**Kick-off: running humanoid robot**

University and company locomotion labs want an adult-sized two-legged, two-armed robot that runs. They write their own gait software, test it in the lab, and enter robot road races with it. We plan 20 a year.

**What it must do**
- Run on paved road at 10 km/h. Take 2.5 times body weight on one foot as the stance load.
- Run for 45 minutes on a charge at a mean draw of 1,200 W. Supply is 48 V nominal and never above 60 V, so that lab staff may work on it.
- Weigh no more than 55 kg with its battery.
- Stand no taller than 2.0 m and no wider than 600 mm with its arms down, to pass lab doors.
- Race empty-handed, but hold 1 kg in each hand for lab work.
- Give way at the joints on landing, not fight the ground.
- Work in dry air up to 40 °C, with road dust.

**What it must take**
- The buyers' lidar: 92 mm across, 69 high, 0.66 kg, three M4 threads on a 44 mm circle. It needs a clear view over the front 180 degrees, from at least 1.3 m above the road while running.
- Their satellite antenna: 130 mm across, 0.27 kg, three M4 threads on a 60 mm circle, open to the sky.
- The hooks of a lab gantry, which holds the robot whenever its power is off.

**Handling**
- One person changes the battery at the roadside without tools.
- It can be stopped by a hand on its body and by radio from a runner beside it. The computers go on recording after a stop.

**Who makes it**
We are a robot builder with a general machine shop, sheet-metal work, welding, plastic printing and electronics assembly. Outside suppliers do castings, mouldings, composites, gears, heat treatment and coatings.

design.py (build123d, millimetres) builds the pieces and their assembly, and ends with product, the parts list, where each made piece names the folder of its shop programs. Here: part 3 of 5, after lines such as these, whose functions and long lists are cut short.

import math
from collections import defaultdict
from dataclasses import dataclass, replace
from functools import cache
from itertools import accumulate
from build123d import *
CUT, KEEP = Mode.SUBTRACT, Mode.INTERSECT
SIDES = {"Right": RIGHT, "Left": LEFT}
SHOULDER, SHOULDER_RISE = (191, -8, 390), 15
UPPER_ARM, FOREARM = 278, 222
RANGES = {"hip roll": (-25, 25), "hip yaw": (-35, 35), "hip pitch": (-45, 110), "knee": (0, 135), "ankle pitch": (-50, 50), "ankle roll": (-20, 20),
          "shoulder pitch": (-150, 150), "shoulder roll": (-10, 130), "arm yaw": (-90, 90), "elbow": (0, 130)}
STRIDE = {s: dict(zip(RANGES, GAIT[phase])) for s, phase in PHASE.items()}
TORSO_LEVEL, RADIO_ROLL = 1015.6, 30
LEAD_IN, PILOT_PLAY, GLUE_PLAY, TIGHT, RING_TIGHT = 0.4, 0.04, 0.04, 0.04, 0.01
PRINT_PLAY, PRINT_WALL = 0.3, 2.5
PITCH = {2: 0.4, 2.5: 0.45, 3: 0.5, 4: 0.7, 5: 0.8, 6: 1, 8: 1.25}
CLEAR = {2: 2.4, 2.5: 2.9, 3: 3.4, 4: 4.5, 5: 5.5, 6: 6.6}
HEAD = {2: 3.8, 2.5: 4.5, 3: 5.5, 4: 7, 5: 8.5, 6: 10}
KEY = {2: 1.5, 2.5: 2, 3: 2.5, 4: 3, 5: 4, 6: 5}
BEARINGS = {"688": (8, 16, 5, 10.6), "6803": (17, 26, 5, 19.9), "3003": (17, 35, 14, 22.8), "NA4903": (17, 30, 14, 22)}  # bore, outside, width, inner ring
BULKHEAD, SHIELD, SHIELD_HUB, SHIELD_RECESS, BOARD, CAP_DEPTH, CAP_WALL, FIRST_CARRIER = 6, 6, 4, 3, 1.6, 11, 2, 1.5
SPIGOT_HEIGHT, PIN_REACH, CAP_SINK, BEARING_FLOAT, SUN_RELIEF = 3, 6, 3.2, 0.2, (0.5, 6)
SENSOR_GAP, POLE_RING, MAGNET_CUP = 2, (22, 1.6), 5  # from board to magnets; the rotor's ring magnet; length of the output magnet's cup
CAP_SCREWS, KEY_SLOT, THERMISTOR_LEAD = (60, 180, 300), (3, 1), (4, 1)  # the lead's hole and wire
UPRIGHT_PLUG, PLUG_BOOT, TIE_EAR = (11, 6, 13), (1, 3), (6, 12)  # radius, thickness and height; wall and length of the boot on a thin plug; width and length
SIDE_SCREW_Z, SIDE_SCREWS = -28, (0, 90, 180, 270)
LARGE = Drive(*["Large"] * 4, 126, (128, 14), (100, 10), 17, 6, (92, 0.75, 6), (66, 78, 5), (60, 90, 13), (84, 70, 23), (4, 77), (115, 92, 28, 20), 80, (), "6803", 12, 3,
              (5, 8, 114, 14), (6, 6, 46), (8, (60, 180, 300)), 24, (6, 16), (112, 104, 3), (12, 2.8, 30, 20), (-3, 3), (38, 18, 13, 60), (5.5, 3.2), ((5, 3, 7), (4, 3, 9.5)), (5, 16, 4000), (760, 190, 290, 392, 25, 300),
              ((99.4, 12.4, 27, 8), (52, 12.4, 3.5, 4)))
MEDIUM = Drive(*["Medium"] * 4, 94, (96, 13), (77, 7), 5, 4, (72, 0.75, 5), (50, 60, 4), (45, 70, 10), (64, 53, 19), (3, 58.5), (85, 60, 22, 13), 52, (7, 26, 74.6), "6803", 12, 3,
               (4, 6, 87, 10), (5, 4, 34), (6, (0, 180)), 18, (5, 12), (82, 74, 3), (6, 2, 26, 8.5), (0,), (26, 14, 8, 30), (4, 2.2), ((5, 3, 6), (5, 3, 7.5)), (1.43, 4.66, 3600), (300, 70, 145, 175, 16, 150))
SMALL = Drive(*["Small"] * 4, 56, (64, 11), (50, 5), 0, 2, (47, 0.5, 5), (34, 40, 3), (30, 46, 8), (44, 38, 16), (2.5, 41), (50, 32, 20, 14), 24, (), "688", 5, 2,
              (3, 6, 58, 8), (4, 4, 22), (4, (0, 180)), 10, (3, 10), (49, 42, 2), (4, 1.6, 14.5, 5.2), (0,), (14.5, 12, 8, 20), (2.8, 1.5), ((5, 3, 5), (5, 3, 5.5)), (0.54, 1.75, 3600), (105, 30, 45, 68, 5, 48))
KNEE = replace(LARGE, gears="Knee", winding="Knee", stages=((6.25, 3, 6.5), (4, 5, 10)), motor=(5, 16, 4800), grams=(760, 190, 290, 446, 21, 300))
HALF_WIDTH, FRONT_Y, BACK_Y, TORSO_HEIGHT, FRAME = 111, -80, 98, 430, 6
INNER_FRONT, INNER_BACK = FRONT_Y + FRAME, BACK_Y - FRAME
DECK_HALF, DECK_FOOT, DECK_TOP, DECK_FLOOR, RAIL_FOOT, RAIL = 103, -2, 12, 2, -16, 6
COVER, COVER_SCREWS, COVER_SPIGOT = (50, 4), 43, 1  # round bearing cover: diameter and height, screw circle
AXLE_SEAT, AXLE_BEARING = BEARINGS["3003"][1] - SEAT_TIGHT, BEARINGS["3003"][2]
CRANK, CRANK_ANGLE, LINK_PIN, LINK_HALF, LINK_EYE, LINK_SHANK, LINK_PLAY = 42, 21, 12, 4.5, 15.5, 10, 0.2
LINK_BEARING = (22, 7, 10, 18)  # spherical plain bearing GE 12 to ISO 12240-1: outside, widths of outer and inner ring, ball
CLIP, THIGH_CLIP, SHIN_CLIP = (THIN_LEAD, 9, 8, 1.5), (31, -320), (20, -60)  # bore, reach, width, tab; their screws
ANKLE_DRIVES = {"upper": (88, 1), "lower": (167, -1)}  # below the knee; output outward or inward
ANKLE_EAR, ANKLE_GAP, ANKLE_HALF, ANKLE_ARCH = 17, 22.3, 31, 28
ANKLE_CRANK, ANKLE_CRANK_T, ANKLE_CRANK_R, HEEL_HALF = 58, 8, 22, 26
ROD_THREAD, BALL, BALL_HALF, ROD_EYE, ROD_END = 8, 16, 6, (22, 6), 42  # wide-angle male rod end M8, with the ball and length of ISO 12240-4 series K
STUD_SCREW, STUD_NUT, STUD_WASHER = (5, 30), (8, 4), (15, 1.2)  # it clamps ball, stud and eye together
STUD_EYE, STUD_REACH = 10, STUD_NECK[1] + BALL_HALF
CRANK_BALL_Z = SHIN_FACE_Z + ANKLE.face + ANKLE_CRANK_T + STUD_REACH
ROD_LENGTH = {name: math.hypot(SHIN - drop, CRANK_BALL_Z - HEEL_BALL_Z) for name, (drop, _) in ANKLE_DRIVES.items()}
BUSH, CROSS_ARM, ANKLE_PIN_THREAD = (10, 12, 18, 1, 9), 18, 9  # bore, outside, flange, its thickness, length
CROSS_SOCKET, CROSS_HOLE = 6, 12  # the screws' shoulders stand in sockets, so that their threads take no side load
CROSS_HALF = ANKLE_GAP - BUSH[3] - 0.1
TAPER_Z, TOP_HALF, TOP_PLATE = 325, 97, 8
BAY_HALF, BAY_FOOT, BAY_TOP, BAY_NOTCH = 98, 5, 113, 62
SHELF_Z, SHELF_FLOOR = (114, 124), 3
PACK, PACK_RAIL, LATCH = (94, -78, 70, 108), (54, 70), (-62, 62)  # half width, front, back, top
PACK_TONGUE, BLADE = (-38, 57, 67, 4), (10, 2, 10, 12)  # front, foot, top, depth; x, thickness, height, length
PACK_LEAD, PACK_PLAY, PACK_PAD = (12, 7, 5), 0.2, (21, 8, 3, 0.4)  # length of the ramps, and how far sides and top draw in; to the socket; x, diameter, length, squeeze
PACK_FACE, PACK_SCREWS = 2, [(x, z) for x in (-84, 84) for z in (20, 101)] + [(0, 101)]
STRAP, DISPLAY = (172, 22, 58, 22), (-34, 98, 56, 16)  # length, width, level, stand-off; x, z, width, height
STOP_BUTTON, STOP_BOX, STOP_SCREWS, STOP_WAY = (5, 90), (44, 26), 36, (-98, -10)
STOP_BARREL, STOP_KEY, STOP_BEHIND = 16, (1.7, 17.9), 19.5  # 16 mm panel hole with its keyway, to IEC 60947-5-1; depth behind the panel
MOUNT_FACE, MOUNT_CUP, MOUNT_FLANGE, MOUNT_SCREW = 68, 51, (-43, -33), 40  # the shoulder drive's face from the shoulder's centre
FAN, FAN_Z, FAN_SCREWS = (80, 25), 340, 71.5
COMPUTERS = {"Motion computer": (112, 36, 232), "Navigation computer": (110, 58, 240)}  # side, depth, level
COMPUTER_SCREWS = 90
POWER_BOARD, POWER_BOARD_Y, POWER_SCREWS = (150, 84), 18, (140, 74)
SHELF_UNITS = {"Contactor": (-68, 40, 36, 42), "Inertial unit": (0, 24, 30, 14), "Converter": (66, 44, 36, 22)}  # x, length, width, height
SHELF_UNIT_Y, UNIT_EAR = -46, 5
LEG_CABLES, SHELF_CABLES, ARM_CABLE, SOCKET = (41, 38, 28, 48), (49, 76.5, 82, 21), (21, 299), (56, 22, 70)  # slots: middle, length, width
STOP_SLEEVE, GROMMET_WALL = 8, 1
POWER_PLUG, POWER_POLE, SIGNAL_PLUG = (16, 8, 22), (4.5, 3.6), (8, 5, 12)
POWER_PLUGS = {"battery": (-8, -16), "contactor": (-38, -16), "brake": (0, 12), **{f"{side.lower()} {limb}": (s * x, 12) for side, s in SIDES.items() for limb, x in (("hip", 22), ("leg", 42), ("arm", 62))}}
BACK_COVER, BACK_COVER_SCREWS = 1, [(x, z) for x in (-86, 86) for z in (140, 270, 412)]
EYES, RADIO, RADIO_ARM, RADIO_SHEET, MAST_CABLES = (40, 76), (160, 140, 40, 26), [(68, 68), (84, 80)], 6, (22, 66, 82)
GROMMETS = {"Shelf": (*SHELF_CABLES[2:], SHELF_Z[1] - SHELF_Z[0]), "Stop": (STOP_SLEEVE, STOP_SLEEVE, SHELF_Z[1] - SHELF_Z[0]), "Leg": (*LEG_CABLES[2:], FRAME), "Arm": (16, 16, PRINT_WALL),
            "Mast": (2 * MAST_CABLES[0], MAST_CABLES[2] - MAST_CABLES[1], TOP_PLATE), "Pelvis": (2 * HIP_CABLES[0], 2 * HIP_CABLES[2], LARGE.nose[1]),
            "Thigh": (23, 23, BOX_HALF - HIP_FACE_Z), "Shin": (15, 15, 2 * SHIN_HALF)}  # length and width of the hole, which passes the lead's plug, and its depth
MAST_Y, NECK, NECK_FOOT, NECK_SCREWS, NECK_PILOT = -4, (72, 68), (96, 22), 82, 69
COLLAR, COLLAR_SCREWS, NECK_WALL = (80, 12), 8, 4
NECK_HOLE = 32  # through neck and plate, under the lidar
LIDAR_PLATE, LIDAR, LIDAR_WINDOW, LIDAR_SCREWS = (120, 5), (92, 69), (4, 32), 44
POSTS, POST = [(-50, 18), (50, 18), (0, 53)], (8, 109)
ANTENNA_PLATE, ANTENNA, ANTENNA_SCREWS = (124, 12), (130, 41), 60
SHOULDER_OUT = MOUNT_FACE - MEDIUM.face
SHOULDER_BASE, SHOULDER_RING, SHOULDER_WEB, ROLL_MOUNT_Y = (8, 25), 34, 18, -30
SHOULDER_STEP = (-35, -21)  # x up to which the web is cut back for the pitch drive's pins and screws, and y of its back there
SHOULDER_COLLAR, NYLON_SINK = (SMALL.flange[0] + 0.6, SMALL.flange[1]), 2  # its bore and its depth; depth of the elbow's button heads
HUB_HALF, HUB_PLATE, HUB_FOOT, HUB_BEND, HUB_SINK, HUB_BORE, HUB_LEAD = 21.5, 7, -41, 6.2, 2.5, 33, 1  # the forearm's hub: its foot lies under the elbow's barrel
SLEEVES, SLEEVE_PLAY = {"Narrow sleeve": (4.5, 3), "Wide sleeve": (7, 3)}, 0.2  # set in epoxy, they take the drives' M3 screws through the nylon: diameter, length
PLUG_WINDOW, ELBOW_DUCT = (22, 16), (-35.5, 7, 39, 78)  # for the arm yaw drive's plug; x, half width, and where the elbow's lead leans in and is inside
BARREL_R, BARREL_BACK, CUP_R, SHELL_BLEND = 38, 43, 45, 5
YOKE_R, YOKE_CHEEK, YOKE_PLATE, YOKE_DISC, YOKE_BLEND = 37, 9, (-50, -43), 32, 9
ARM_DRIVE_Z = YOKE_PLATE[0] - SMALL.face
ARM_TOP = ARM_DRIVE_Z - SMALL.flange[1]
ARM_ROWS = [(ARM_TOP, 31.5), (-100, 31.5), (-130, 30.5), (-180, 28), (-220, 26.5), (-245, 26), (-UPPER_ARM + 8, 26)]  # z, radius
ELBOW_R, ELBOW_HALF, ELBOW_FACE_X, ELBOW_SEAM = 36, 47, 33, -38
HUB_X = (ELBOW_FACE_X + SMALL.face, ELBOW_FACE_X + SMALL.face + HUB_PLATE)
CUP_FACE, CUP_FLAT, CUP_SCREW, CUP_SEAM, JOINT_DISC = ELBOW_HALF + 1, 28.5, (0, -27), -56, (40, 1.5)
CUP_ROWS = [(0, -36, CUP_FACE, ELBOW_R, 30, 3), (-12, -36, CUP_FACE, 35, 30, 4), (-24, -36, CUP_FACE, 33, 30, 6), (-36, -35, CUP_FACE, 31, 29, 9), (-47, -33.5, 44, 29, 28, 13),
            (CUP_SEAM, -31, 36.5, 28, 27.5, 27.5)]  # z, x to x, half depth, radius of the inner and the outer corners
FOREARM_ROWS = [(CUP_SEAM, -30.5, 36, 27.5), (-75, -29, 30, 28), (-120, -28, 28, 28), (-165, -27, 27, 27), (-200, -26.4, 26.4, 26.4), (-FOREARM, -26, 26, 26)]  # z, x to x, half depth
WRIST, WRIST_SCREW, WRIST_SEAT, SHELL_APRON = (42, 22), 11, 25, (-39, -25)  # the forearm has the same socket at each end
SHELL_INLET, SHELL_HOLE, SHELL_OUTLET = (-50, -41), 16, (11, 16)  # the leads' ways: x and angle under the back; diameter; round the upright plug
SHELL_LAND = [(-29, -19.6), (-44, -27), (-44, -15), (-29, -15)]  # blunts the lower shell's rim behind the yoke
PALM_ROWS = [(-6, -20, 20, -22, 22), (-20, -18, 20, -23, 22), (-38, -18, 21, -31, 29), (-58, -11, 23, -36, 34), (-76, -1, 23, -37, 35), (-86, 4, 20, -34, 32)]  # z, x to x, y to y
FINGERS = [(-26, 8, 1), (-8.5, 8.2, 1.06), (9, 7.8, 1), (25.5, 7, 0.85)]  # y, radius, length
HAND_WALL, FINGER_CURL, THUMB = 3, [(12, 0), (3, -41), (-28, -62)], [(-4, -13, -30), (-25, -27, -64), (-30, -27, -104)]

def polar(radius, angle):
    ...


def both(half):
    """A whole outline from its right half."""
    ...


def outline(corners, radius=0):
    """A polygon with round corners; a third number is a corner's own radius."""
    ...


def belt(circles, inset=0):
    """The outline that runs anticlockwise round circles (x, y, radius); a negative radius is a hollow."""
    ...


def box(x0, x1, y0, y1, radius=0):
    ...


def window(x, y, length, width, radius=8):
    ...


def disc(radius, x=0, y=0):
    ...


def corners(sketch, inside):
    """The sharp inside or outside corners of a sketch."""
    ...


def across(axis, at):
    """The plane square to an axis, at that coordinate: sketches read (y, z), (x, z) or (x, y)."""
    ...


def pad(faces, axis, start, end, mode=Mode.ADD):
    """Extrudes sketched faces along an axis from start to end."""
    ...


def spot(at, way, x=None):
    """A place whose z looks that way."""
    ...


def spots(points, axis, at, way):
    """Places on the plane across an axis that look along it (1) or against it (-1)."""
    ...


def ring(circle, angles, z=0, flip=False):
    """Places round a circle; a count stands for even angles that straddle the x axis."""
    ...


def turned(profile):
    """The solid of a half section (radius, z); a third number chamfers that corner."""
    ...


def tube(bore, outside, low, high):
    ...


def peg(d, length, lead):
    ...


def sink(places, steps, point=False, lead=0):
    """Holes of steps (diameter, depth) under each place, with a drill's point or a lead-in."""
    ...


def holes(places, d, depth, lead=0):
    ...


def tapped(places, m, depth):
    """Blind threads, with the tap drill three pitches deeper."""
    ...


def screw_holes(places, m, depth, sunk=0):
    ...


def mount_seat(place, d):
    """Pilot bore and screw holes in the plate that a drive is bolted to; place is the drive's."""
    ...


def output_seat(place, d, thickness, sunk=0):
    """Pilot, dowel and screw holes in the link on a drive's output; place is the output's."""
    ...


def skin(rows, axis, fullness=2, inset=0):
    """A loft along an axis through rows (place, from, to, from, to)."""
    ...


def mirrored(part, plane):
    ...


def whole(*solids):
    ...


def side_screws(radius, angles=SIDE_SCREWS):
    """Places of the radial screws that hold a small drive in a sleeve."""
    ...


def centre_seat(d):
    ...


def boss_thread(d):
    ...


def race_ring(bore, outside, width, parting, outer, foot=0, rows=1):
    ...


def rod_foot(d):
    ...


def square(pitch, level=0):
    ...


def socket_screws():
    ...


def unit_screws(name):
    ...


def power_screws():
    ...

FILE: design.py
def make_back_cover():
    with BuildPart() as part:
        with BuildSketch():
            add(outline(both([(HALF_WIDTH - 8, SHELF_Z[1] + 4), (HALF_WIDTH - 8, TAPER_Z), (TOP_HALF - 3, TORSO_HEIGHT - 10)]), 6))
            with Locations((0, 354), (0, 232)):
                with GridLocations(1, 10, 1, 9):
                    SlotOverall(60, 4, mode=CUT)
            with Locations(*BACK_COVER_SCREWS):
                Circle(CLEAR[3] / 2, mode=CUT)
        extrude(amount=BACK_COVER)
    return part.part


def strap_screws():
    return [(s * (STRAP[0] / 2 - 8), STRAP[2]) for s in SIDES.values()]


def make_battery_face():
    x, z, width, height = DISPLAY
    with BuildPart() as part:
        with BuildSketch():
            add(box(0.8 - BAY_HALF, BAY_HALF - 0.8, BAY_FOOT + 0.8, BAY_TOP - 0.8, 3))
            with Locations((x, z)):
                RectangleRounded(width, height, 3.2, mode=CUT)
            with Locations(*PACK_SCREWS, *strap_screws()):
                Circle(CLEAR[4] / 2, mode=CUT)
        extrude(amount=PACK_FACE)
    return part.part


def battery_pack():
    """Ramps at its back find the rails and push the plungers' pins aside; its contacts lie at the foot of two narrow slots."""
    (half, front, back, top), (start, foot, roof, depth), (ramp, side, lid) = PACK, PACK_TONGUE, PACK_LEAD
    with BuildPart() as part:
        pad([box(-half, half, DECK_TOP, top, 5)], "y", front, back)
        pad([outline(both([(half, front), (half, back - ramp), (half - side, back)]))], "z", DECK_TOP, top, KEEP)
        pad([outline([(front, DECK_TOP), (back - ramp, DECK_TOP), (back, DECK_TOP + lid), (back, top - lid), (back - ramp, top), (front, top)])], "x", -half, half, KEEP)
        pad([window(*DISPLAY[:2], DISPLAY[2] + 4, DISPLAY[3] + 2, 3)], "y", front, front + 2, CUT)
        holes(spots(PACK_SCREWS + strap_screws(), "y", front, -1), 4, 9)
        pad([blade_section(s * BLADE[0]) for s in SIDES.values()], "y", back - BLADE[3] - 1, back, CUT)
        groove = [(start - 1, foot - 0.3), (back - 3 * ramp, foot - 0.3), (back - ramp, foot - lid), (back, foot - lid)]
        for s in SIDES.values():
            pad([outline(groove + [(y, foot + roof - z) for y, z in groove[::-1]])], "x", s * half, s * (half - depth), CUT)
            pad([outline([(s * half, start - 1 - ramp), (s * half, start - 1), (s * (half - depth), start - 1)])], "z", foot - 0.3, roof + 0.3, CUT)
            holes(spots([LATCH], "x", s * half, s), 5.2, 7)
    return part.part


def blade_section(x=0):
    return window(x, SOCKET[2], *BLADE[1:3], 0)


def battery_blade():
    root = PACK[2] + PACK_PLAY + 2
    with BuildPart() as part:
        pad([blade_section()], "y", PACK[2] - BLADE[3], root)
        pad([window(0, SOCKET[2], BLADE[2], BLADE[2], 0)], "y", root, root + 2)  # its foot lies behind the socket's wall
    return part.part


def battery_display():
    x, z, width, height = DISPLAY
    with BuildPart() as part:
        pad([window(x, z, width - 0.4, height - 0.4, 3.2)], "y", PACK[1] - PACK_FACE, PACK[1])
        pad([window(x, z, width + 4, height + 2, 3)], "y", PACK[1], PACK[1] + 2)  # its rim lies behind the face
    return part.part


def battery_strap():
    length, width, level, stand = STRAP
    face, half = PACK[1] - PACK_FACE, length / 2
    path = [(half, face), (half - 18, face), (half - 42, face - stand)]
    with BuildPart() as part:
        pad([outline([*[(-x, y) for x, y in path], *path[::-1], *[(x, y - 3) for x, y in path], *[(-x, y - 3) for x, y in path[::-1]]])], "z", level - width / 2, level + width / 2)
        screw_holes(spots(strap_screws(), "y", face - 3, -1), 4, 3)
    return part.part


def pad_places():
    x, _, length, squeeze = PACK_PAD
    return spots([(s * x, SOCKET[2]) for s in SIDES.values()], "y", PACK[2] - squeeze + length, -1)


def battery_pad():
    return whole(tube(0, PACK_PAD[1], 0, PACK_PAD[2]))


def battery_socket():
    with BuildPart() as part:
        pad([box(-SOCKET[0] / 2, SOCKET[0] / 2, SOCKET[2] - SOCKET[1] / 2, SOCKET[2] + SOCKET[1] / 2, 3)], "y", PACK[2] + PACK_PLAY, INNER_BACK)
        add([Pos(X=s * BLADE[0]) * battery_blade() for s in SIDES.values()] + [place * battery_pad() for place in pad_places()], mode=CUT)
        holes(spots(socket_screws(), "y", INNER_BACK, 1), 3, 9)
    return part.part


def index_plunger():
    # z = 0 is the side plate's outer face. Its sprung pin and knob are drawn in one with its body
    reach = HALF_WIDTH - PACK[0]
    return whole(turned([(0, 11), (7, 11, 1.5), (7, 5), (3, 5), (3, 3), (6, 3), (6, 0), (4, 0), (4, 1 - reach), (2.5, 1 - reach), (2.5, -reach - 6, 0.5), (0, -reach - 6)]))


def make_stop_box():
    (d, height), hole = STOP_BOX, STOP_BARREL / 2 + 0.15
    with BuildPart() as part:
        add(turned([(hole, height), (d / 2, height, 2), (d / 2, 0), (14, 0), (14, height - 3), (hole, height - 3)]))
        pad([box(0, STOP_KEY[1] - hole, -STOP_KEY[0] / 2, STOP_KEY[0] / 2)], "z", height - 3, height, CUT)
        holes(ring(STOP_SCREWS, (0, 180), 0, True), 4, 6)
    return part.part


def stop_button():
    # Its latching head and its body, which holds the contacts, are drawn as one
    top, barrel_r, foot = STOP_BOX[1], STOP_BARREL / 2, STOP_BOX[1] - 3 - STOP_BEHIND
    with BuildPart() as part:
        add(turned([(0, top + 17), (10, top + 16), (15, top + 13), (15, top + 8), (9, top + 7), (9, top + 3), (12, top + 3), (12, top), (barrel_r, top), (barrel_r, foot), (0, foot)]))
        pad([window(barrel_r, 0, 2.6, STOP_KEY[0] - 0.3, 0)], "z", top - 2, top)
    return part.part


def stop_nut():
    return whole(tube(STOP_BARREL, 20, STOP_BOX[1] - 9, STOP_BOX[1] - 3))


def grommet(length, width, thickness):
    """Lines a hole or slot; its rim lies on z = 0."""
    edge = lambda by: disc(width / 2 + by) if length == width else window(0, 0, length + 2 * by, width + 2 * by, min(8, width / 2 - 0.5) + by)
    with BuildPart() as part:
        pad([edge(0.15)], "z", -thickness, 0)
        pad([edge(1.5)], "z", 0, 1.5)
        pad([edge(-GROMMET_WALL)], "z", -thickness, 1.5, CUT)
    return part.part


def cable_clip():
    """Its screw stands at the origin, and the lead runs along y."""
    bore, reach, width, tab = CLIP
    with BuildPart() as part:
        pad([disc(bore / 2 + 1, reach, bore / 2 + 1), box(-width / 2, reach, 0, tab)], "y", -width / 2, width / 2)
        pad([disc(bore / 2, reach, bore / 2 + 1)], "y", -width / 2, width / 2, CUT)
        screw_holes([Pos(Z=tab)], 3, tab)
    return part.part

def board_plug(length, width, height, key, lead=0):
    """A keyed socket with its plug, standing on the board. A boot takes a lead that is thicker than the plug."""
    x, y = length / 2, width / 2
    with BuildPart() as part:
        pad([outline([(-x, -y), (x - 2, -y), (x, 2 - y), (x, y), (-x, y)])], "z", 0, height)
        pad([window(key, y, 1, 2, 0)], "z", 0, height, CUT)
        if lead:
            add(tube(0, lead + 2 * PLUG_BOOT[0], height - PLUG_BOOT[1], height))
    return part.part


def plug_kind(name):
    return name.split()[-1].title()


def computer(name):
    """z = 0 lies on its frame."""
    side, depth, _ = COMPUTERS[name]
    with BuildPart() as part:
        pad([box(-side / 2, side / 2, -side / 2, side / 2, 6)], "z", 0, depth)
        pad([box(x - 2, x + 2, -side, side) for x in range(-42, 43, 7)], "z", depth - 12, depth, CUT)
        holes(spots(square(COMPUTER_SCREWS), "z", 0, -1), 3, 9)
    return part.part


def fan():
    # Frame and impeller are drawn as one
    side, depth = FAN
    with BuildPart() as part:
        pad([box(-side / 2, side / 2, -side / 2, side / 2, 4)], "z", 0, depth)
        add(tube(30, side - 4, 0, depth), mode=CUT)
        add([Rot(Z=k * 360 / 7) * Pos(26, 0, depth / 2) * Rot(X=40) * Solid.make_box(26, 1.5, 20, Plane((-13, -0.75, -10))) for k in range(7)])
        holes(spots(square(FAN_SCREWS), "z", 0, -1), 3, 9)
    return part.part


def shelf_unit(name):
    x, length, width, height = SHELF_UNITS[name]
    top, y = SHELF_Z[1], SHELF_UNIT_Y
    with BuildPart() as part:
        pad([box(x - length / 2, x + length / 2, y - width / 2, y + width / 2, 4)], "z", top, top + height)
        pad([box(x - length / 2 - 2 * UNIT_EAR, x + length / 2 + 2 * UNIT_EAR, y - 6, y + 6, 3)], "z", top, top + 3)
        screw_holes(spots(unit_screws(name), "z", top + 3, 1), 3, 3)
    return part.part


def make_power_board():
    with BuildPart() as part:
        with BuildSketch():
            Rectangle(*POWER_BOARD)
            with Locations(*power_screws()):
                Circle(1.6, mode=CUT)
            with Locations(*[(x + s * POWER_POLE[0], y) for x, y in POWER_PLUGS.values() for s in SIDES.values()]):
                Circle(POWER_POLE[1] / 2, mode=CUT)
        extrude(amount=BOARD)
    return part.part


def lifting_eye():
    with BuildPart() as part:
        add([tube(0, 6, -TOP_PLATE, 0), tube(0, 14, 0, 6), Pos(Z=14) * Rot(Y=90) * Solid.make_torus(9, 3)])
    return part.part


def make_radio_arm():
    with BuildPart() as part:
        with BuildSketch():
            add(belt([(*RADIO_ARM[0], 11), (*RADIO[:2], RADIO[2] / 2 - 4)]))
            with Locations(*RADIO_ARM, RADIO[:2]):
                Circle(CLEAR[4] / 2, mode=CUT)
        extrude(amount=RADIO_SHEET)
    return part.part


def radio():
    with BuildPart() as part:
        add(turned([(0, 0), (RADIO[2] / 2, 0), (RADIO[2] / 2, RADIO[3], 2), (0, RADIO[3])]))
        holes([Rot(X=180)], 4, 9)
    return part.part


# ================================================================ mast: foot and neck from the torso's top, the others from their own seats
def collar_screws(radius):
    return [spot((*polar(radius, a), NECK_FOOT[1] + COLLAR[1] / 2), (*polar(1, a), 0)) for a in [(k + 0.5) * 360 / COLLAR_SCREWS for k in range(COLLAR_SCREWS)]]


def make_mast_foot():
    (foot_d, foot), (collar, height), socket, spigot = NECK_FOOT, COLLAR, NECK[0] / 2 + 0.05, (NECK_PILOT - 0.1) / 2
    with BuildPart() as part:
        add(turned([(socket, foot), (socket, foot + height, LEAD_IN), (collar / 2, foot + height, 1), (collar / 2, foot), (foot_d / 2, foot, 4), (foot_d / 2, 0), (spigot, 0), (spigot, -3, LEAD_IN),
                    (spigot - 1.5, -3), (spigot - 1.5, foot)]))
        tapped(ring(NECK_SCREWS, 4, 0, True), 4, 10)
        sink(ring(NECK_SCREWS, [a + b for a in SIDE_SCREWS for b in (-22, 0, 22)], 0, True), [(10, 15)], point=True)
        screw_holes(collar_screws(collar / 2), 3, collar / 2 - socket + 1)
    return part.part


def make_mast_neck():
    (d, height), foot, bore = NECK, NECK_FOOT[1], NECK[0] / 2 - NECK_WALL
    with BuildPart() as part:
        add(turned([(NECK_HOLE / 2, height), (d / 2, height, LEAD_IN), (d / 2, foot, LEAD_IN), (bore, foot), (bore, height - NECK_WALL), (NECK_HOLE / 2, height - NECK_WALL)]))
        holes(collar_screws(d / 2), 3, NECK_WALL + 1)
        screw_holes(ring(LIDAR_SCREWS, 3, height), 4, NECK_WALL)
    return part.part


def make_lidar_plate():
    with BuildPart() as part:
        with BuildSketch():
            Circle(LIDAR_PLATE[0] / 2)
            Circle(NECK_HOLE / 2, mode=CUT)
            with Locations(*POSTS, *ring(LIDAR_SCREWS, 3)):
                Circle(CLEAR[4] / 2, mode=CUT)
        extrude(amount=LIDAR_PLATE[1])
    return part.part


def make_mast_post():
    with BuildPart() as part:
        add(tube(0, POST[0], 0, POST[1]))
        tapped([Pos(Z=POST[1]), Rot(X=180)], 4, 11)
    return part.part


def make_antenna_plate():
    d, height = ANTENNA_PLATE
    with BuildPart() as part:
        add(turned([(20, 0), (d / 2, 0, 3), (d / 2, height), (d / 2 - 3, height), (d / 2 - 3, 4), (20, 4)]))
        screw_holes(spots(POSTS, "z", 4, 1) + ring(ANTENNA_SCREWS, 3, 4), 4, 4)
    return part.part


def lidar():
    (d, height), (low, high) = LIDAR, LIDAR_WINDOW
    with BuildPart() as part:
        add(turned([(0, 0), (d / 2, 0), (d / 2, low), (d / 2 - 6, low), (d / 2 - 6, high), (d / 2, high), (d / 2, height, 3), (0, height)]))
        holes(ring(LIDAR_SCREWS, 3, 0, True), 4, 9)
    return part.part


def lidar_window():
    return whole(tube(LIDAR[0] - 12, LIDAR[0] - 2, *LIDAR_WINDOW))


def antenna():
    """z = 0 is the rim of its plate."""
    d, height = ANTENNA
    with BuildPart() as part:
        add(turned([(0, 4 - ANTENNA_PLATE[1]), (42, 4 - ANTENNA_PLATE[1]), (42, 0.2), (d / 2 - 2, 0.2), (d / 2, height - 4), (0, height - 4)]))
        holes(ring(ANTENNA_SCREWS, 3, 4 - ANTENNA_PLATE[1], True), 4, 9)
    return part.part


def radome():
    d, height = ANTENNA
    return whole(turned([(0, height - 4), (d / 2, height - 4), (d / 2, height - 1.5), (d / 2 - 8, height), (0, height)]))


# ================================================================ arm (the left; x outward)
def shoulder_roll_place():
    return spot((0, ROLL_MOUNT_Y, 0), (0, -1, 0), (-1, 0, 0))


def bracket_outline(grown=0):
    with BuildSketch() as face:
        add([disc(SHOULDER_RING + grown), box(-SHOULDER_OUT - grown, 0, -SHOULDER_WEB - grown, SHOULDER_WEB + grown)])
        fillet(corners(face.sketch_local, True), 10)
    return face.sketch


def make_shoulder_bracket():
    """A collar round the roll drive's flange takes the arm's moments into the web."""
    (thickness, radius), front, back = SHOULDER_BASE, ROLL_MOUNT_Y - SMALL.nose[1], ROLL_MOUNT_Y + SHOULDER_COLLAR[1]
    with BuildPart() as part:
        pad(bracket_outline(), "y", front, back)
        pad([box(-SHOULDER_OUT, SHOULDER_STEP[0], -SHOULDER_RING, SHOULDER_RING)], "y", SHOULDER_STEP[1], back, CUT)
        with BuildSketch() as base:
            add([disc(radius), box(front, 0, -SHOULDER_WEB, SHOULDER_WEB)])
            fillet(corners(base.sketch_local, True), 8)
        pad(base.sketch, "x", -SHOULDER_OUT, thickness - SHOULDER_OUT)
        holes(spots([(0, 0)], "y", back, 1), *SHOULDER_COLLAR, LEAD_IN)
        output_seat(spot((-MOUNT_FACE, 0, 0), (1, 0, 0), (0, 1, 0)), MEDIUM, thickness)
        mount_seat(shoulder_roll_place(), SMALL)
    return part.part


def yoke_outline(grown=0):
    return belt([(0, 0, YOKE_R + grown), (-YOKE_DISC - grown, YOKE_PLATE[1], 0), (-YOKE_DISC - grown, YOKE_PLATE[0], 0), (YOKE_DISC + grown, YOKE_PLATE[0], 0), (YOKE_DISC + grown, YOKE_PLATE[1], 0)])


def make_shoulder_yoke():
    face = ROLL_MOUNT_Y - SMALL.face
    with BuildPart() as part:
        pad([yoke_outline()], "y", face - YOKE_CHEEK, face)
        pad([belt([(0, 0, YOKE_DISC), (-YOKE_DISC, face, 0), (YOKE_DISC, face, 0)])], "z", *YOKE_PLATE)
        pad([outline([(face - YOKE_CHEEK, YOKE_R + 1), (face - YOKE_CHEEK, YOKE_PLATE[0], YOKE_BLEND), (YOKE_R, YOKE_PLATE[0]), (YOKE_R, YOKE_R + 1)])], "x", -YOKE_R - 1, YOKE_R + 1, KEEP)
        output_seat(shoulder_roll_place(), SMALL, YOKE_CHEEK, 5.7)
        holes(spots([(0, 0)], "y", face - YOKE_CHEEK, -1), *JOINT_DISC)
        output_seat(spot((0, 0, ARM_DRIVE_Z), (0, 0, 1), (0, 1, 0)), SMALL, YOKE_PLATE[1] - YOKE_PLATE[0], 4.2)
    return part.part


def make_joint_disc():
    """Hides the output screws at shoulder and elbow; a soft adhesive holds it, so that a blade lifts it off."""
    radius, thickness = JOINT_DISC[0] / 2 - 0.2, JOINT_DISC[1]
    return whole(turned([(0, 0), (radius, 0, 0.3), (radius, thickness), (0, thickness)]))


def shoulder_skin(inset):
    front = ROLL_MOUNT_Y - SMALL.nose[1]
    with BuildPart() as part:
        add(Rot(X=-90) * tube(0, 2 * (BARREL_R - inset), front + inset, BARREL_BACK - inset))
        fillet(part.edges().sort_by(Axis.Y)[-1], 7 - inset)
        with BuildSketch():
            add(outline([(-SHOULDER_OUT - inset, 0), (-SHOULDER_OUT - inset, CUP_R - inset), (-42, CUP_R - inset, 40), (-6, BARREL_R - 5 - inset), (-6, 0)]))
        revolve(axis=Axis.X)
        if not inset:
            fillet(part.edges().filter_by(GeomType.BSPLINE), SHELL_BLEND)
    return part.part


def shell_screw(half, radius):
    return spot((0, ROLL_MOUNT_Y - SIDE_SCREW_Z, half * radius), (0, 0, half))


def shell_inlet(radius):
    return SHELL_INLET[0], *polar(radius, SHELL_INLET[1])


def shoulder_shell(half):
    """The upper (1) or lower (-1) half of the shoulder's cover."""
    front, lowest = ROLL_MOUNT_Y - SMALL.nose[1], Rot(Y=SHOULDER_RISE - RANGES["shoulder roll"][0] + 2)
    screw = shell_screw(half, BARREL_R)
    with BuildPart() as part:
        add(shoulder_skin(0))
        add(shoulder_skin(PRINT_WALL - 0.5), mode=CUT)
        add(screw * tube(0, 12, SMALL.drum / 2 - BARREL_R, -1))
        with BuildSketch() as other:  # what the other half covers; the upper keeps an apron beside the yoke
            add(box(-80, 80, -half * 80, half * 0.15))
            if half > 0:
                add(box(-80, front - 1, SHELL_APRON[1], 1), mode=CUT)
        pad(other.sketch, "x", -80, SHELL_APRON[0], CUT)
        pad([box(-80, 80, -half * 80, half * 0.15)], "x", SHELL_APRON[0], 80, CUT)
        pad(bracket_outline(PRINT_PLAY), "y", front - 0.5, ROLL_MOUNT_Y + PRINT_PLAY, CUT)
        add(lowest * Solid.extrude(across("y", front) * yoke_outline(1.5), (0, -20, 0)), mode=CUT)
        add(lowest * Solid.extrude(across("z", YOKE_PLATE[1] + 1.5) * belt([(0, 0, YOKE_DISC + 1.5), (-YOKE_DISC - 1.5, -60, 0), (YOKE_DISC + 1.5, -60, 0)]), (0, 0, -60)), mode=CUT)
        if half < 0:
            pad([box(-80, -CUP_R - 3, -80, SHOULDER_WEB)], "z", -80, 0, CUT)
            pad([outline(SHELL_LAND)], "y", front, ROLL_MOUNT_Y, CUT)
            holes([spot(shell_inlet(CUP_R), (0, *polar(1, SHELL_INLET[1])))], SHELL_HOLE, 2 * PRINT_WALL)
        pad([window(-UPRIGHT_PLUG[0], 0, *SHELL_OUTLET, 2)], "y", BARREL_BACK - PRINT_WALL, BARREL_BACK, CUT)
        screw_holes([screw], 3, BARREL_R - SMALL.drum / 2, 4)
    return whole(part.solids().sort_by(SortBy.VOLUME)[-1])


def make_left_upper_shoulder_shell():
    return shoulder_shell(1)


def make_left_lower_shoulder_shell():
    return shoulder_shell(-1)


def make_right_upper_shoulder_shell():
    return mirrored(shoulder_shell(1), Plane.YZ)


def make_right_lower_shoulder_shell():
    return mirrored(shoulder_shell(-1), Plane.YZ)


def arm_drive_place():
    return spot((0, 0, ARM_DRIVE_Z), (0, 0, 1), (0, 1, 0))


def elbow_drive_place():
    """From the elbow."""
    return spot((ELBOW_FACE_X, 0, 0), (1, 0, 0), (0, 0, 1))


def barrel(bore, outside, start, end):
    return Rot(Y=90) * tube(bore, outside, start, end)


def forearm_skin(inset=0):
    return skin([(z, a, b, -half, half) for z, a, b, half in FOREARM_ROWS], "z", 2.1, inset)


def elbow_screws():
    return ring(SMALL.mount[2], SMALL.mount[1], SMALL.nose[1] - NYLON_SINK)


def make_left_upper_arm():
    elbow, socket = Pos(Z=-UPPER_ARM), SMALL.drum / 2 + 0.15
    drive_end, plate, (duct, half, bend, inside) = ARM_DRIVE_Z + SMALL.back - 2, ELBOW_FACE_X + SMALL.nose[1], ELBOW_DUCT
    way_in = lambda wall: outline([(duct - wall, -UPPER_ARM + 20), (duct - wall, -UPPER_ARM + bend + wall / 3), (-18 - wall, -UPPER_ARM + inside + wall / 3), (-14, -UPPER_ARM + inside), (-14, -UPPER_ARM + 20)])
    with BuildPart() as part:
        with BuildSketch(Plane.XZ):
            with BuildLine():
                flank = Spline(*[(r, z) for z, r in ARM_ROWS])
                Polyline(flank @ 1, (0, ARM_ROWS[-1][0]), (0, ARM_TOP), flank @ 0)
            make_face()
        revolve(axis=Axis.Z)
        pad([way_in(PRINT_WALL)], "y", -half - PRINT_WALL, half + PRINT_WALL)
        add(turned([(0, ARM_TOP), (socket + 0.5, ARM_TOP), (socket, ARM_TOP - 0.5), (socket, drive_end), *[(r - 3, z) for z, r in ARM_ROWS[2:-2]], *[(r - 7, z) for z, r in ARM_ROWS[-2:]], (0, ARM_ROWS[-1][0])]), mode=CUT)
        add(elbow * Rot(X=-RANGES["elbow"][1] - 1) * Solid.extrude(across("z", -120) * box(-45, 55, -CUP_FLAT - 1, CUP_FLAT + 1, 27), (0, 0, 120)), mode=CUT)
        add(elbow * barrel(0, 2 * ELBOW_R, ELBOW_SEAM, plate))
        add(elbow * barrel(0, SMALL.flange[0] + 0.6, ELBOW_SEAM, ELBOW_FACE_X), mode=CUT)
        pad([way_in(0)], "y", -half, half, CUT)
        sink([elbow * elbow_drive_place() * Pos(Z=SMALL.nose[1])], [(SMALL.flange[0] + 1, NYLON_SINK), (SMALL.nose[0] + PRINT_PLAY, SMALL.nose[1])])
        holes([elbow * elbow_drive_place() * p for p in elbow_screws()], SLEEVES["Narrow sleeve"][0] + SLEEVE_PLAY, SLEEVES["Narrow sleeve"][1])
        screw_holes([elbow * elbow_drive_place() * p for p in side_screws(ELBOW_R, (90, 270))], 3, 4, 2)
        holes([arm_drive_place() * p for p in side_screws(ARM_ROWS[0][1] + 0.5)], SLEEVES["Wide sleeve"][0] + SLEEVE_PLAY, 5)
        pad([window(0, ARM_DRIVE_Z + SMALL.plug_z, *PLUG_WINDOW, 5)], "y", 0, ELBOW_R, CUT)
    return part.part


def make_right_upper_arm():
    return mirrored(make_left_upper_arm(), Plane.YZ)


def make_elbow_lid():
    """In its drive's coordinates; its sleeve steadies the drive in the barrel."""
    seam, end, sleeve = ELBOW_SEAM - ELBOW_FACE_X, -ELBOW_HALF - ELBOW_FACE_X, SMALL.flange[0] / 2 + 0.1
    with BuildPart() as part:
        add(tube(0, 2 * ELBOW_R, end, seam))
        fillet(part.edges().sort_by(Axis.Z)[0], 7)
        add(tube(0, 2 * sleeve, seam, SIDE_SCREW_Z + 7))
        add(tube(0, SMALL.drum + 0.3, end + 4, 0), mode=CUT)
        pad([box(20, 40, -11, 11)], "z", seam + 1, 0, CUT)
        add(tube(18, 22, end, end + 1), mode=CUT)
        screw_holes(side_screws(sleeve + 0.5, (90, 270)), 3, 6)
    return part.part


def hub_angle(grown=0):
    """Cheek and foot of the forearm's hub, from the elbow."""
    (inner, outer), half, under = HUB_X, HUB_HALF + grown, HUB_FOOT - HUB_PLATE - grown
    with BuildPart() as part:
        pad([outline([(inner, ELBOW_R), (outer, ELBOW_R), (outer, under, HUB_BEND + HUB_PLATE), (-ELBOW_R, under), (-ELBOW_R, HUB_FOOT), (inner, HUB_FOOT, HUB_BEND)])], "y", -half, half)
        pad([belt([(0, 0, half), (-half, under - 1, 0), (half, under - 1, 0)])], "x", -ELBOW_R, CUP_FACE, KEEP)
        pad([belt([(0, 0, half), (CUP_FACE, -half, 0), (CUP_FACE, half, 0)])], "z", under, ELBOW_R, KEEP)
    return part.part


def make_forearm_hub():
    """From the elbow. It carries the forearm from the drive's pins and screws, round the barrel, to a spigot in the forearm's socket."""
    end = CUP_SEAM - WRIST[1] + 1
    with BuildPart() as part:
        add(hub_angle())
        add(turned([(0, HUB_FOOT), (WRIST[0] / 2, HUB_FOOT), (WRIST[0] / 2, end, HUB_LEAD), (0, end)]))
        holes([Pos(Z=HUB_FOOT)], HUB_BORE, HUB_FOOT - end)
        output_seat(elbow_drive_place(), SMALL, HUB_PLATE, HUB_SINK)
        holes(forearm_screws(CUP_SEAM - WRIST_SCREW, WRIST[0] / 2), 3, (WRIST[0] - HUB_BORE) / 2 + 1)
        holes(spots([CUP_SCREW], "x", HUB_X[1], 1), 3, HUB_PLATE)
    return part.part


def make_elbow_cup():
    """A fairing that bears no load. It goes up over the hub's spigot, and then sideways onto its cheek."""
    (cheek, floor), half, under = HUB_X, HUB_HALF + PRINT_PLAY, HUB_FOOT - HUB_PLATE - PRINT_PLAY
    with BuildPart() as part:
        add(Solid.make_loft([(across("z", z) * outline([(a, -h, r), (b, -h, q), (b, h, q), (a, h, r)])).outer_wire() for z, a, b, h, r, q in CUP_ROWS]))
        with BuildSketch():
            add(outline([(cheek, 0), (CUP_FACE, 0), (CUP_FACE, ELBOW_R, CUP_ROWS[0][-1]), (cheek, ELBOW_R)]))
        revolve(axis=Axis.X, revolution_arc=180)
        add(barrel(0, 2 * ELBOW_R + 2, -60, cheek), mode=CUT)
        pad([box(-60, cheek, s * CUP_FLAT, s * 60) for s in SIDES.values()], "z", CUP_SEAM, 0, CUT)  # it folds up to the upper arm
        add(hub_angle(PRINT_PLAY), mode=CUT)
        pad([belt([(-HUB_PLATE - PRINT_PLAY, 0, half), (0, 0, half)])], "z", CUP_SEAM, 0, CUT)
        pad([box(0, cheek, -half, half)], "z", under + HUB_PLATE / 2, 0, CUT)
        holes(spots([(0, 0)], "x", floor, -1), JOINT_DISC[0], 3)
        screw_holes(spots([CUP_SCREW], "x", CUP_FACE + 1, 1), 3, CUP_FACE + 1 - floor, CUP_FACE + 1 - floor - JOINT_DISC[1])
    return part.part


def make_forearm():
    low, high = WRIST[1] - FOREARM, CUP_SEAM - WRIST[1]
    with BuildPart() as part:
        add(forearm_skin())
        add(forearm_skin(PRINT_WALL + 0.3).split(Plane.XY.offset(high), Keep.BOTTOM), mode=CUT)
        add(tube(0, WRIST[0] + 7, -FOREARM, low))
        holes([Pos(Z=CUP_SEAM), Pos(Z=-FOREARM) * Rot(X=180)], WRIST[0] + PRINT_PLAY, WRIST[1], 0.5)
        for z in (WRIST_SCREW - FOREARM, CUP_SEAM - WRIST_SCREW):
            screw_holes(forearm_screws(z, ELBOW_R), 3, ELBOW_R - WRIST[0] / 2 + 1, ELBOW_R - WRIST_SEAT)
    return part.part


def forearm_screws(z, radius):
    return [spot((*polar(radius, a + 45), z), (*polar(1, a + 45), 0)) for a in SIDE_SCREWS]


def finger(points, radius):
    path = Edge.make_three_point_arc(*points)
    with BuildPart() as part:
        with BuildSketch(Plane(origin=path @ 0, z_dir=path % 0)):
            Circle(radius)
        sweep(path=path)
        fillet(part.faces().filter_by(GeomType.PLANE).sort_by_distance(path @ 1)[0].edges(), radius - 1.5)
    return part.part


def make_left_hand():
    """From the wrist."""
    with BuildPart() as part:
        add(turned([(0, WRIST[1] - 1), (WRIST[0] / 2, WRIST[1] - 1, 1), (WRIST[0] / 2, 0), (26, 0), (26, -9, 2), (0, -9)]))
        add(skin(PALM_ROWS, "z", 2.6))
        for y, radius, length in FINGERS:
            add(finger([(x if not z else 12 + (x - 12) * length, y, PALM_ROWS[-2][0] + z * length) for x, z in FINGER_CURL], radius))
        add(finger(THUMB, 10))
        add(skin(PALM_ROWS[1:-1], "z", 2.6, HAND_WALL).split(Plane.XY.offset(PALM_ROWS[-2][0] + 2 * HAND_WALL)), mode=CUT)
        add(tube(0, 26, PALM_ROWS[1][0] - 1, WRIST[1]), mode=CUT)
        holes(forearm_screws(WRIST_SCREW, WRIST[0] / 2 + 0.2), 4, 9)
    return part.part


def make_right_hand():
    return mirrored(make_left_hand(), Plane.YZ)


# ================================================================ standard parts
def screw(kind, m, length):
    """ISO 4762 ("Cap") or ISO 7380 ("Button"); the head bears on z = 0."""
    height, key = (m, KEY[m]) if kind == "Cap" else (0.55 * m, KEY.get(m - 0.5, KEY.get(m - 1)))
    head = [(HEAD[m] / 2, 0), (HEAD[m] / 2, m, m / 12)] if kind == "Cap" else [(0.95 * m, 0), (0.95 * m, 0.08 * m), (0.75 * m, 0.35 * m), (0.42 * m, height)]
    with BuildPart() as part:
        add(turned([(0, -length), (m / 2, -length, 0.12 * m), (m / 2, 0), *head, (0, height)]))
        with BuildSketch(Plane.XY.offset(height)):
            RegularPolygon(key / 2, 6, major_radius=False)
        extrude(amount=-0.55 * height, mode=CUT)
    return part.part


def dowel(d, length):
    return whole(peg(d, length, d / 15))


def ball_bearing(name, outer):
    bore, outside, width, inner = BEARINGS[name]
    return whole(tube(inner + 0.2, outside, 0, width) if outer else tube(bore, inner, 0, width))


def needle_bearing(outer):
    # The needles and seals are drawn in one with the outer ring
    bore, outside, width, race = BEARINGS["NA4903"]
    low, high = ((race + 0.04) / 2, outside / 2) if outer else (bore / 2, race / 2)
    return whole(turned([(low, width, 0.3), (high, width, 0.5), (high, 0, 0.5), (low, 0, 0.3)]))


def double_row_bearing(outer):
    return race_ring(*BEARINGS["3003"], outer, rows=2)


def hexagon_nut(m, flats, height, washer=(0, 0)):
    """It bears on z = 0, by its captive washer (diameter, thickness) if it has one."""
    with BuildPart() as part:
        with BuildSketch():
            RegularPolygon(flats / 2, 6, major_radius=False)
            Circle(m / 2, mode=CUT)
        extrude(amount=height + washer[1])
        if washer[0]:
            add(tube(m, washer[0], 0, washer[1]))
    return part.part


def insert(m, length):
    return whole(tube(m, m + 1, -length, 0))


def screw_sleeve(d, length):
    return whole(tube(3.2, d, -length, 0))


def link_bearing(outer):
    outside, width, span, ball = LINK_BEARING
    with BuildPart() as part:
        add(tube(LINK_PIN + 0.02, outside, *[s * (width if outer else span) / 2 for s in (-1, 1)]))
        Sphere(ball / 2 + 0.02 * outer, mode=CUT if outer else KEEP)
    return part.part


def buffer(bore, outside, length):
    """A sleeve that is stretched over its pin."""
    return whole(tube(bore - 0.25, outside, -length / 2, length / 2))


def flanged_bush():
    """z = 0 lies on the ear's inner face."""
    bore, outside, flange, thickness, length = BUSH
    seat, end = (outside + TIGHT) / 2, length - thickness
    return whole(turned([(bore / 2 + 0.02, -thickness), (flange / 2, -thickness), (flange / 2, 0), (seat, 0), (seat, end, 0.3), (bore / 2 + 0.02, end)]))


def shoulder_screw():
    """z = 0 is its shoulder."""
    neck = ANKLE_HALF - CROSS_HALF + CROSS_SOCKET + 0.2
    with BuildPart() as part:
        add(turned([(0, -ANKLE_PIN_THREAD), (4, -ANKLE_PIN_THREAD, 0.8), (4, 0), (BUSH[0] / 2, 0), (BUSH[0] / 2, neck), (9, neck), (9, neck + 3.5, 0.6), (0, neck + 3.5)]))
        with BuildSketch(Plane.XY.offset(neck + 3.5)):
            RegularPolygon(2.5, 6, major_radius=False)
        extrude(amount=-3, mode=CUT)
    return part.part


def rod_end():
    """The shank runs to +z, the eye lies across x."""
    with BuildPart() as part:
        add([barrel(0, ROD_EYE[0], -ROD_EYE[1] / 2, ROD_EYE[1] / 2), Pos(Z=BALL / 2 + 1) * peg(ROD_THREAD, ROD_END - BALL / 2 - 1, 1.2)])
        Sphere(BALL / 2 + 0.03, mode=CUT)
    return part.part


def rod_ball():
    with BuildPart() as part:
        add(tube(ROD_THREAD, BALL + 1, -BALL_HALF, BALL_HALF))
        Sphere(BALL / 2, mode=KEEP)
    return part.part


# ================================================================ where each copy stands, what moves with it and when it goes in
AL7075, AL6061, SHEET_AL, NYLON, STEEL = "aluminium 7075-T6", "aluminium 6061-T6", "aluminium 5052-H32", "PA12", "case-hardening steel 16MnCr5"
PLATE_STEEL, CROSS_STEEL = "steel C45", "alloy steel 42CrMo4"
BLACK, WHITE, BLACK_NYLON, HARD_COAT = "#1c1c1e anodised", "white paint", "black plastic", "#55554f anodised"
TORSO = Pos(Z=TORSO_LEVEL)
SIDEWAYS = spot((0, 0, 0), (-1, 0, 0), (0, -1, 0))  # thigh and shin: X forward, Y up
UP, DOWN = (0, 0, 1), (0, 0, -1)

pieces, places, bodies = {}, defaultdict(list), defaultdict(list)
joins, joints, loops, couples, drives, tools, cables = [], [], [], [], [], [], []


def point(frame, at=(0, 0, 0)):
    return [round(v, 4) for v in (frame * Pos(*at)).position]


def way(frame, along=UP):
    return [round(v, 6) for v in (frame * Pos(*along)).position - frame.position]


def made(name, material, finish, **more):
    pieces[name] = {"folder": name.lower().replace(" ", "_"), "material": material, "finish": finish, **more}
    return name


def bought(name, what, finish=None, grams=None, **more):
    pieces[name] = {"bought": what, **({"finish": finish} if finish else {}), **({"grams": grams} if grams else {}), **more}
    return name


def threads(at, m, depth, male=False, pitch=None):
    return [{"male": male, "d": m, "pitch": pitch or PITCH[m], "from": point(p), "to": point(p, (0, 0, -depth))} for p in at]


def put(name, body, place, *held):
    """Stands a copy; held is a list of (other copy, kind of join)."""
    places[name].append(place)
    copy = f"{name}-{len(places[name])}"
    bodies[body].append(copy)
    joins.extend([copy, other, kind] for other, kind in held)
    return copy


def step(copies, frame=None, along=UP, travel=0):
    copies = [copies] if isinstance(copies, str) else list(copies)
    return {"put": copies, **({"from": way(frame, along), "travel": travel} if frame else {})}


def group(name, steps, frame=None, along=UP, travel=0):
    return [{"group": name, "steps": steps}, step("@" + name, frame, along, travel)]


def screws(body, frame, at, m, length, kind="Cap", reach=0):
    """Stands screws, and gives their steps: one for each direction. Every screw and threaded ring goes in with medium thread-locker."""
    name = bought(f"{kind} screw M{m}x{length}", f"ISO{4762 if kind == 'Cap' else 7380} M{m}x{length}", "blackened steel")
    ways = defaultdict(list)
    for p in at:
        ways[tuple(way(frame * p))].append(put(name, body, frame * p))
    return [{"put": copies, "from": list(along), "travel": length + 2 + reach} for along, copies in ways.items()]


def bearing(name, place, inner_body, outer_body, shaft, seat):
    what = {"3003": ("sealed double-row angular contact ball bearing 3003, 17 x 35 x 14", "steel", 28)}.get(name, (f"BEARING {name}",))
    return [put(bought(f"Bearing {name} inner ring", *what), inner_body, place, (shaft, "press")), put(bought(f"Bearing {name} outer ring", *what), outer_body, place, (seat, "press"))]


def pin(d, length, body, place, *held):
    return put(bought(f"Dowel {d}x{length}", f"hardened and ground dowel pin ISO 8734, {d} m6 x {length}", "steel", material="bearing steel 100Cr6"), body, place, *held)


def inserts(m, length, body, at, piece):
    return [step(put(bought(f"Insert M{m}", f"INSERT M{m}x{length}"), body, place, (piece, "press")), place, UP, length + 2) for place in at]


def sleeves(name, body, at, piece):
    what = bought(name, "steel compression sleeve for M3, {} x {}".format(*SLEEVES[name]), "zinc steel", material="steel")
    return [step(put(what, body, place, (piece, "glue")), place, UP, 6) for place in at]


def lining(name, plate, at, body="torso", reach=2):
    """Split grommets for a plate's cable ways, and their step."""
    size = GROMMETS[name]
    name = bought(f"{name} grommet", "split rubber grommet for a hole {} x {}, {} deep".format(*size), "black rubber", material="rubber EPDM")
    return step([put(name, body, place, (plate, "press")) for place in at], at[0], UP, size[2] + reach)


def clip(body, place):
    copy = put(bought("Cable clip", f"nylon P-clip for a cable of {CLIP[0]}", BLACK_NYLON, material="PA6"), body, place)
    return [step(copy, place, UP, 3), *screws(body, place, [Pos(Z=CLIP[3])], 3, 6, "Button")]


def hinge(name, on, moves, frame, along, span=None):
    joints.append({"name": name, "type": "hinge", "on": on, "moves": moves, "at": point(frame), "axis": way(frame, along), **({"range": list(span)} if span else {})})


def robot_axis(side, axis, on, moves, frame, along):
    name, now = f"{side.lower()} {axis}", STRIDE[SIDES[side]][axis]
    hinge(name, on, moves, frame, along, [end - now for end in RANGES[axis]])
    return name


def cable(d, first, *rest, finish="black rubber"):
    """From end to end, each (body, frame, point, the way out of its plug), by runs of (body, frame, points...)."""
    *runs, last = rest
    stops = [(body, point(frame, p)) for body, frame, *points in [first[:3], *runs, last[:3]] for p in points]
    marks = [0, *accumulate(math.dist(a[1], b[1]) for a, b in zip(stops, stops[1:]))]
    ends = [Vector(way(end[1], end[3])).normalized() * sense for end, sense in ((first, 1), (last, -1))]
    path = Edge.make_spline([Vector(p) for _, p in stops], ends, parameters=marks, scale=False)
    cables.append({"d": d, "finish": finish, "through": [[body, p, [round(v, 3) for v in path.tangent_at(Vector(p))]] for body, p in stops]})

def drive(d, name, joint, case, out, fixed, turning, sense=1, axis=None, gain=1, partner=None, onward=1):
    """Stands one drive: its case at fixed, its output at turning. sense is 1 if the output turns about the drive's z as the joint grows."""
    n, rotor, (rated, peak, rpm) = d.name, f"{name} rotor", d.motor
    end, set_back = d.rear.name, Pos(Z=d.board_top - d.rear.board_top)
    motor = f"frameless servo motor {d.stator[0]} x {d.stator[3]}, 20 poles, 48 V, {rpm} rpm, {rated} N m rated, {peak} N m peak, with thermistor"
    gearing = f"two-stage planetary reducer set {d.ratio}:1, ring {d.gear[0]} x {d.gear[2]}, case-hardened, output stage with {d.stages[1][1]} planets {d.stages[1][2]} wide, hollow sun with straight-knurled shank"
    roller = "crossed roller bearing {} x {} x {}".format(*d.roller)
    ring_thread = lambda male, depth: threads([Pos(Z=d.nose[1])], d.ring[0], depth, male, d.ring[1])
    carrier_threads = threads([Pos()], d.centre[0], -d.roller_foot - 0.5) + threads(ring(d.out[2], d.out[1]), d.out[0], boss_thread(d))
    shell = put(made(f"{d.case} housing", AL7075, BLACK, threads=ring_thread(False, d.ring[2])), case, fixed)
    coils = put(bought(f"{d.winding} stator", motor, "copper", d.grams[0]), case, fixed, (shell, "glue"))
    shaft = put(made(f"{n} rotor shaft", AL7075, "aluminium"), rotor, fixed)
    magnets = put(bought(f"{d.winding} magnet rotor", motor, "steel", d.grams[1]), rotor, fixed, (shaft, "glue"))
    shield = put(made(f"{n} end shield", AL6061, HARD_COAT), case, fixed, (shell, "press"))  # the hard coat insulates it from the board
    front = bearing(d.bearing, fixed * Pos(Z=d.wall_foot), rotor, case, shaft, shell)
    rear = bearing(d.bearing, fixed * Pos(Z=d.shield_top + SHIELD_HUB - BEARINGS[d.bearing][2]), rotor, case, shaft, shield)
    gear = put(bought(f"{d.gears} reducer ring", gearing, "steel", d.grams[2]), case, fixed, (shell, "glue"))
    carrier = put(bought(f"{d.gears} reducer carrier", gearing, "steel", d.grams[3], threads=carrier_threads), out, turning)
    sun = put(bought(f"{d.gears} sun gear", gearing, "steel", d.grams[4]), rotor, fixed, (shaft, "press"))
    flange = put(made(f"{d.case} output flange", AL7075, HARD_COAT), out, turning)  # the seal's lip runs on the hard coat
    races = [put(bought(f"{d.case} roller bearing outer ring", roller, "steel", d.grams[5] * 0.55), case, fixed, (shell, "press")),
             put(bought(f"{d.case} roller bearing inner ring", roller, "steel", d.grams[5] * 0.45), out, turning, (flange, "press"))]
    nut = put(made(f"{d.case} bearing ring", AL7075, BLACK, threads=ring_thread(True, d.ring[2] - 0.5)), case, fixed)
    seal = put(bought(f"{d.case} lip seal", "rotary shaft seal {} x {} x {}".format(*d.seal), "black rubber", material="rubber NBR"), case, fixed, (nut, "press"))
    rod = put(bought(f"{n} encoder rod", f"ground stainless rod {d.rod} x {d.roller_foot - rod_foot(d)}", "stainless steel", material="stainless steel 304"), out, turning, (carrier, "press"))
    marks = [put(bought(f"{end} rotor encoder magnet", f"ring magnet with 10 axial poles, {POLE_RING[0]} x {BEARINGS[d.bearing][0]} x {POLE_RING[1]}", "nickel", material="steel"), rotor, fixed * set_back, (shaft, "glue")),
             put(bought(f"{end} output encoder magnet", f"diametric disc magnet 3 x 2 in a brass cup for a rod of {d.rod}", "nickel", material="steel"), out, turning * set_back, (rod, "glue"))]
    board = put(made(f"{end} driver board", "FR4", "green"), case, fixed * Pos(Z=d.board_top) * Rot(X=180))
    plugs = [put(name, case, fixed * set_back * place, (board, "solder")) for name, place in drive_plugs(d.rear, onward)]  # only their socket halves are soldered
    cap = put(made(f"{end} cap", NYLON, BLACK_NYLON), case, fixed * set_back)
    cooled = [step(put(bought("Gap pad", "self-adhesive thermal gap pad 3.5 mm, 5 W/mK", "grey rubber", 10, material="silicone"), case, fixed, (shield, "glue")), fixed, DOWN, 25)] if n == LARGE.name else []
    far = d.face - d.back
    steps = [step(shell), step(front, fixed, DOWN, far), step(coils, fixed, DOWN, far),
             *group(rotor, [step(shaft), step(magnets, fixed, DOWN, 40)], fixed, DOWN, far),
             *group(f"{name} shield", [step(shield), step(rear, fixed, UP, 10)], fixed, DOWN, 30),
             step([gear, carrier, sun], fixed, UP, far), step(rod, fixed, DOWN, far), step(marks, fixed, DOWN, 12),
             *group(f"{name} output", [step(flange), step(races, fixed, DOWN, 20)], fixed, UP, 35),  # a sleeve on the outer ring presses it home
             *screws(out, turning, [Pos(Z=centre_seat(d))], *d.centre, reach=8),
             step(nut, fixed, UP, 15), step(seal, fixed, UP, 15), *cooled,
             *group(f"{name} board", [step(board), step(plugs, fixed, DOWN, 10)], fixed, DOWN, 15), step(cap, fixed, DOWN, 35),
             *screws(case, fixed, ring(d.board[1], CAP_SCREWS, d.back + CAP_SINK, True), d.board[2], 12, reach=4)]
    hinge(rotor, case, rotor, fixed, UP)
    couples.append({"follows": rotor, "drive": joint, "ratio": sense * d.ratio, "between": [sun, carrier], "unit": True})
    drives.append({"joint": axis or joint, "by": [coils, magnets], "rated": round(rated * d.ratio * 0.9 * gain), "peak": round(peak * d.ratio * 0.9 * gain), "speed": rpm * 6 // d.ratio, "brake": False,
                   **({"with": partner} if partner else {})})
    # The leads are potted with silicone where they pass the end shield, which is not drawn
    leads = [((x + offset, y), d.lead[1], colour) for (x, y), colour in zip(d.phases, ("red", "yellow", "blue")) for offset in d.strands]
    for (x, y), wire, colour in [*leads, (d.thermistor, THERMISTOR_LEAD[1], "white")]:
        radial, radius, winding, level = fixed * Rot(Z=math.degrees(math.atan2(y, x))), math.hypot(x, y), d.stator[1] / 2 + 1, d.shield_top + 3
        turn = 2 * math.atan2(winding - radius, level - d.board_top)
        cable(wire, (case, radial, (winding, 0, level), (-math.sin(turn), 0, -math.cos(turn))), (case, radial, (radius, 0, d.board_top), UP), finish=f"{colour} plastic")
    return steps


def drive_plugs(d, onward):
    """The pieces and places of a drive's two connectors. In the last drive of a chain the second holds the bus's end resistor."""
    kind = lambda name, form, more="": bought(name, f"keyed power and CAN connector, {form}, 60 V {d.plug[3]} A{more}", BLACK_NYLON, d.plug[1] * d.plug[2] / 20, material="PA6")
    if not d.elbows:
        return [(kind(f"{d.name} plug", "straight"), Pos()), (kind("Upright plug", "upright"), spot((UPRIGHT_PLUG[0], 0, d.board_top - BOARD), DOWN, (0, 1, 0)))]
    names = [kind(f"{d.name} plug", "elbow"), kind("Fused plug", "elbow", f", with a {SMALL.plug[3]} A fuse for the lead on") if d is KNEE else kind(f"{d.name} plug", "elbow")]
    return [(name, Pos(Y=y * onward)) for name, y in zip(names, d.elbows)]


def mount_screws(d, body, fixed, kind="Cap", sunk=0):
    m, count, circle, length = d.mount
    return screws(body, fixed, ring(circle, count, d.nose[1] - (sunk or m + 0.2)), m, length, kind, m)


def output_screws(d, body, turning, grip, length, angles=None, reach=0, kind="Cap"):
    return screws(body, turning, ring(d.out[2], angles or d.out[1], d.face + grip), d.out[0], length, kind, reach)


def covered_bearing(place, inner_body, outer_body, shaft, seat):
    """A 3003 bearing and its round cover; place is on the outer face."""
    rings = bearing("3003", place * Pos(Z=-COVER_SPIGOT - AXLE_BEARING), inner_body, outer_body, shaft, seat)
    cover = put(made("Bearing cover", AL6061, BLACK), outer_body, place)
    return [step(rings, place, UP, 20), step(cover, place, UP, 10), *screws(outer_body, place, ring(COVER_SCREWS, CAP_SCREWS, COVER[1]), 3, 10, "Button")]


def ball_stud(body, ball, eye):
    place = ball * Pos(Z=-STUD_REACH)
    return step(put(made("Ball stud", CROSS_STEEL, "blackened steel"), body, place, (eye, "press")), place, UP, ANKLE_CRANK_T + 2)


def stud_bolt(body, ball):
    """The screw through a ball and its stud, and the nut behind the eye."""
    behind, height = ball * Pos(Z=-STUD_REACH - ANKLE_CRANK_T) * Rot(X=180), STUD_NUT[1] + STUD_WASHER[1]
    nut = bought("Washer nut M5", "hexagon nut M5, class 10, with a captive washer of 15", "blackened steel", material="steel", threads=threads([Pos(Z=height)], STUD_SCREW[0], height))
    return [*screws(body, ball, [Pos(Z=BALL_HALF)], *STUD_SCREW, "Button"), step(put(nut, body, behind), behind, UP, 8)]


def crank_turn(ball, which, flip):
    """The angle of an ankle crank, from straight ahead, at which its rod reaches the ball on the heel."""
    drop, out = ANKLE_DRIVES[which]
    x, y, z = ball.X, ball.Y + drop, ball.Z - flip * out * CRANK_BALL_Z
    reach = math.hypot(x, y)
    return math.degrees(math.atan2(y, x) - math.acos((reach ** 2 + ANKLE_CRANK ** 2 + z ** 2 - ROD_LENGTH[which] ** 2) / (2 * reach * ANKLE_CRANK)))
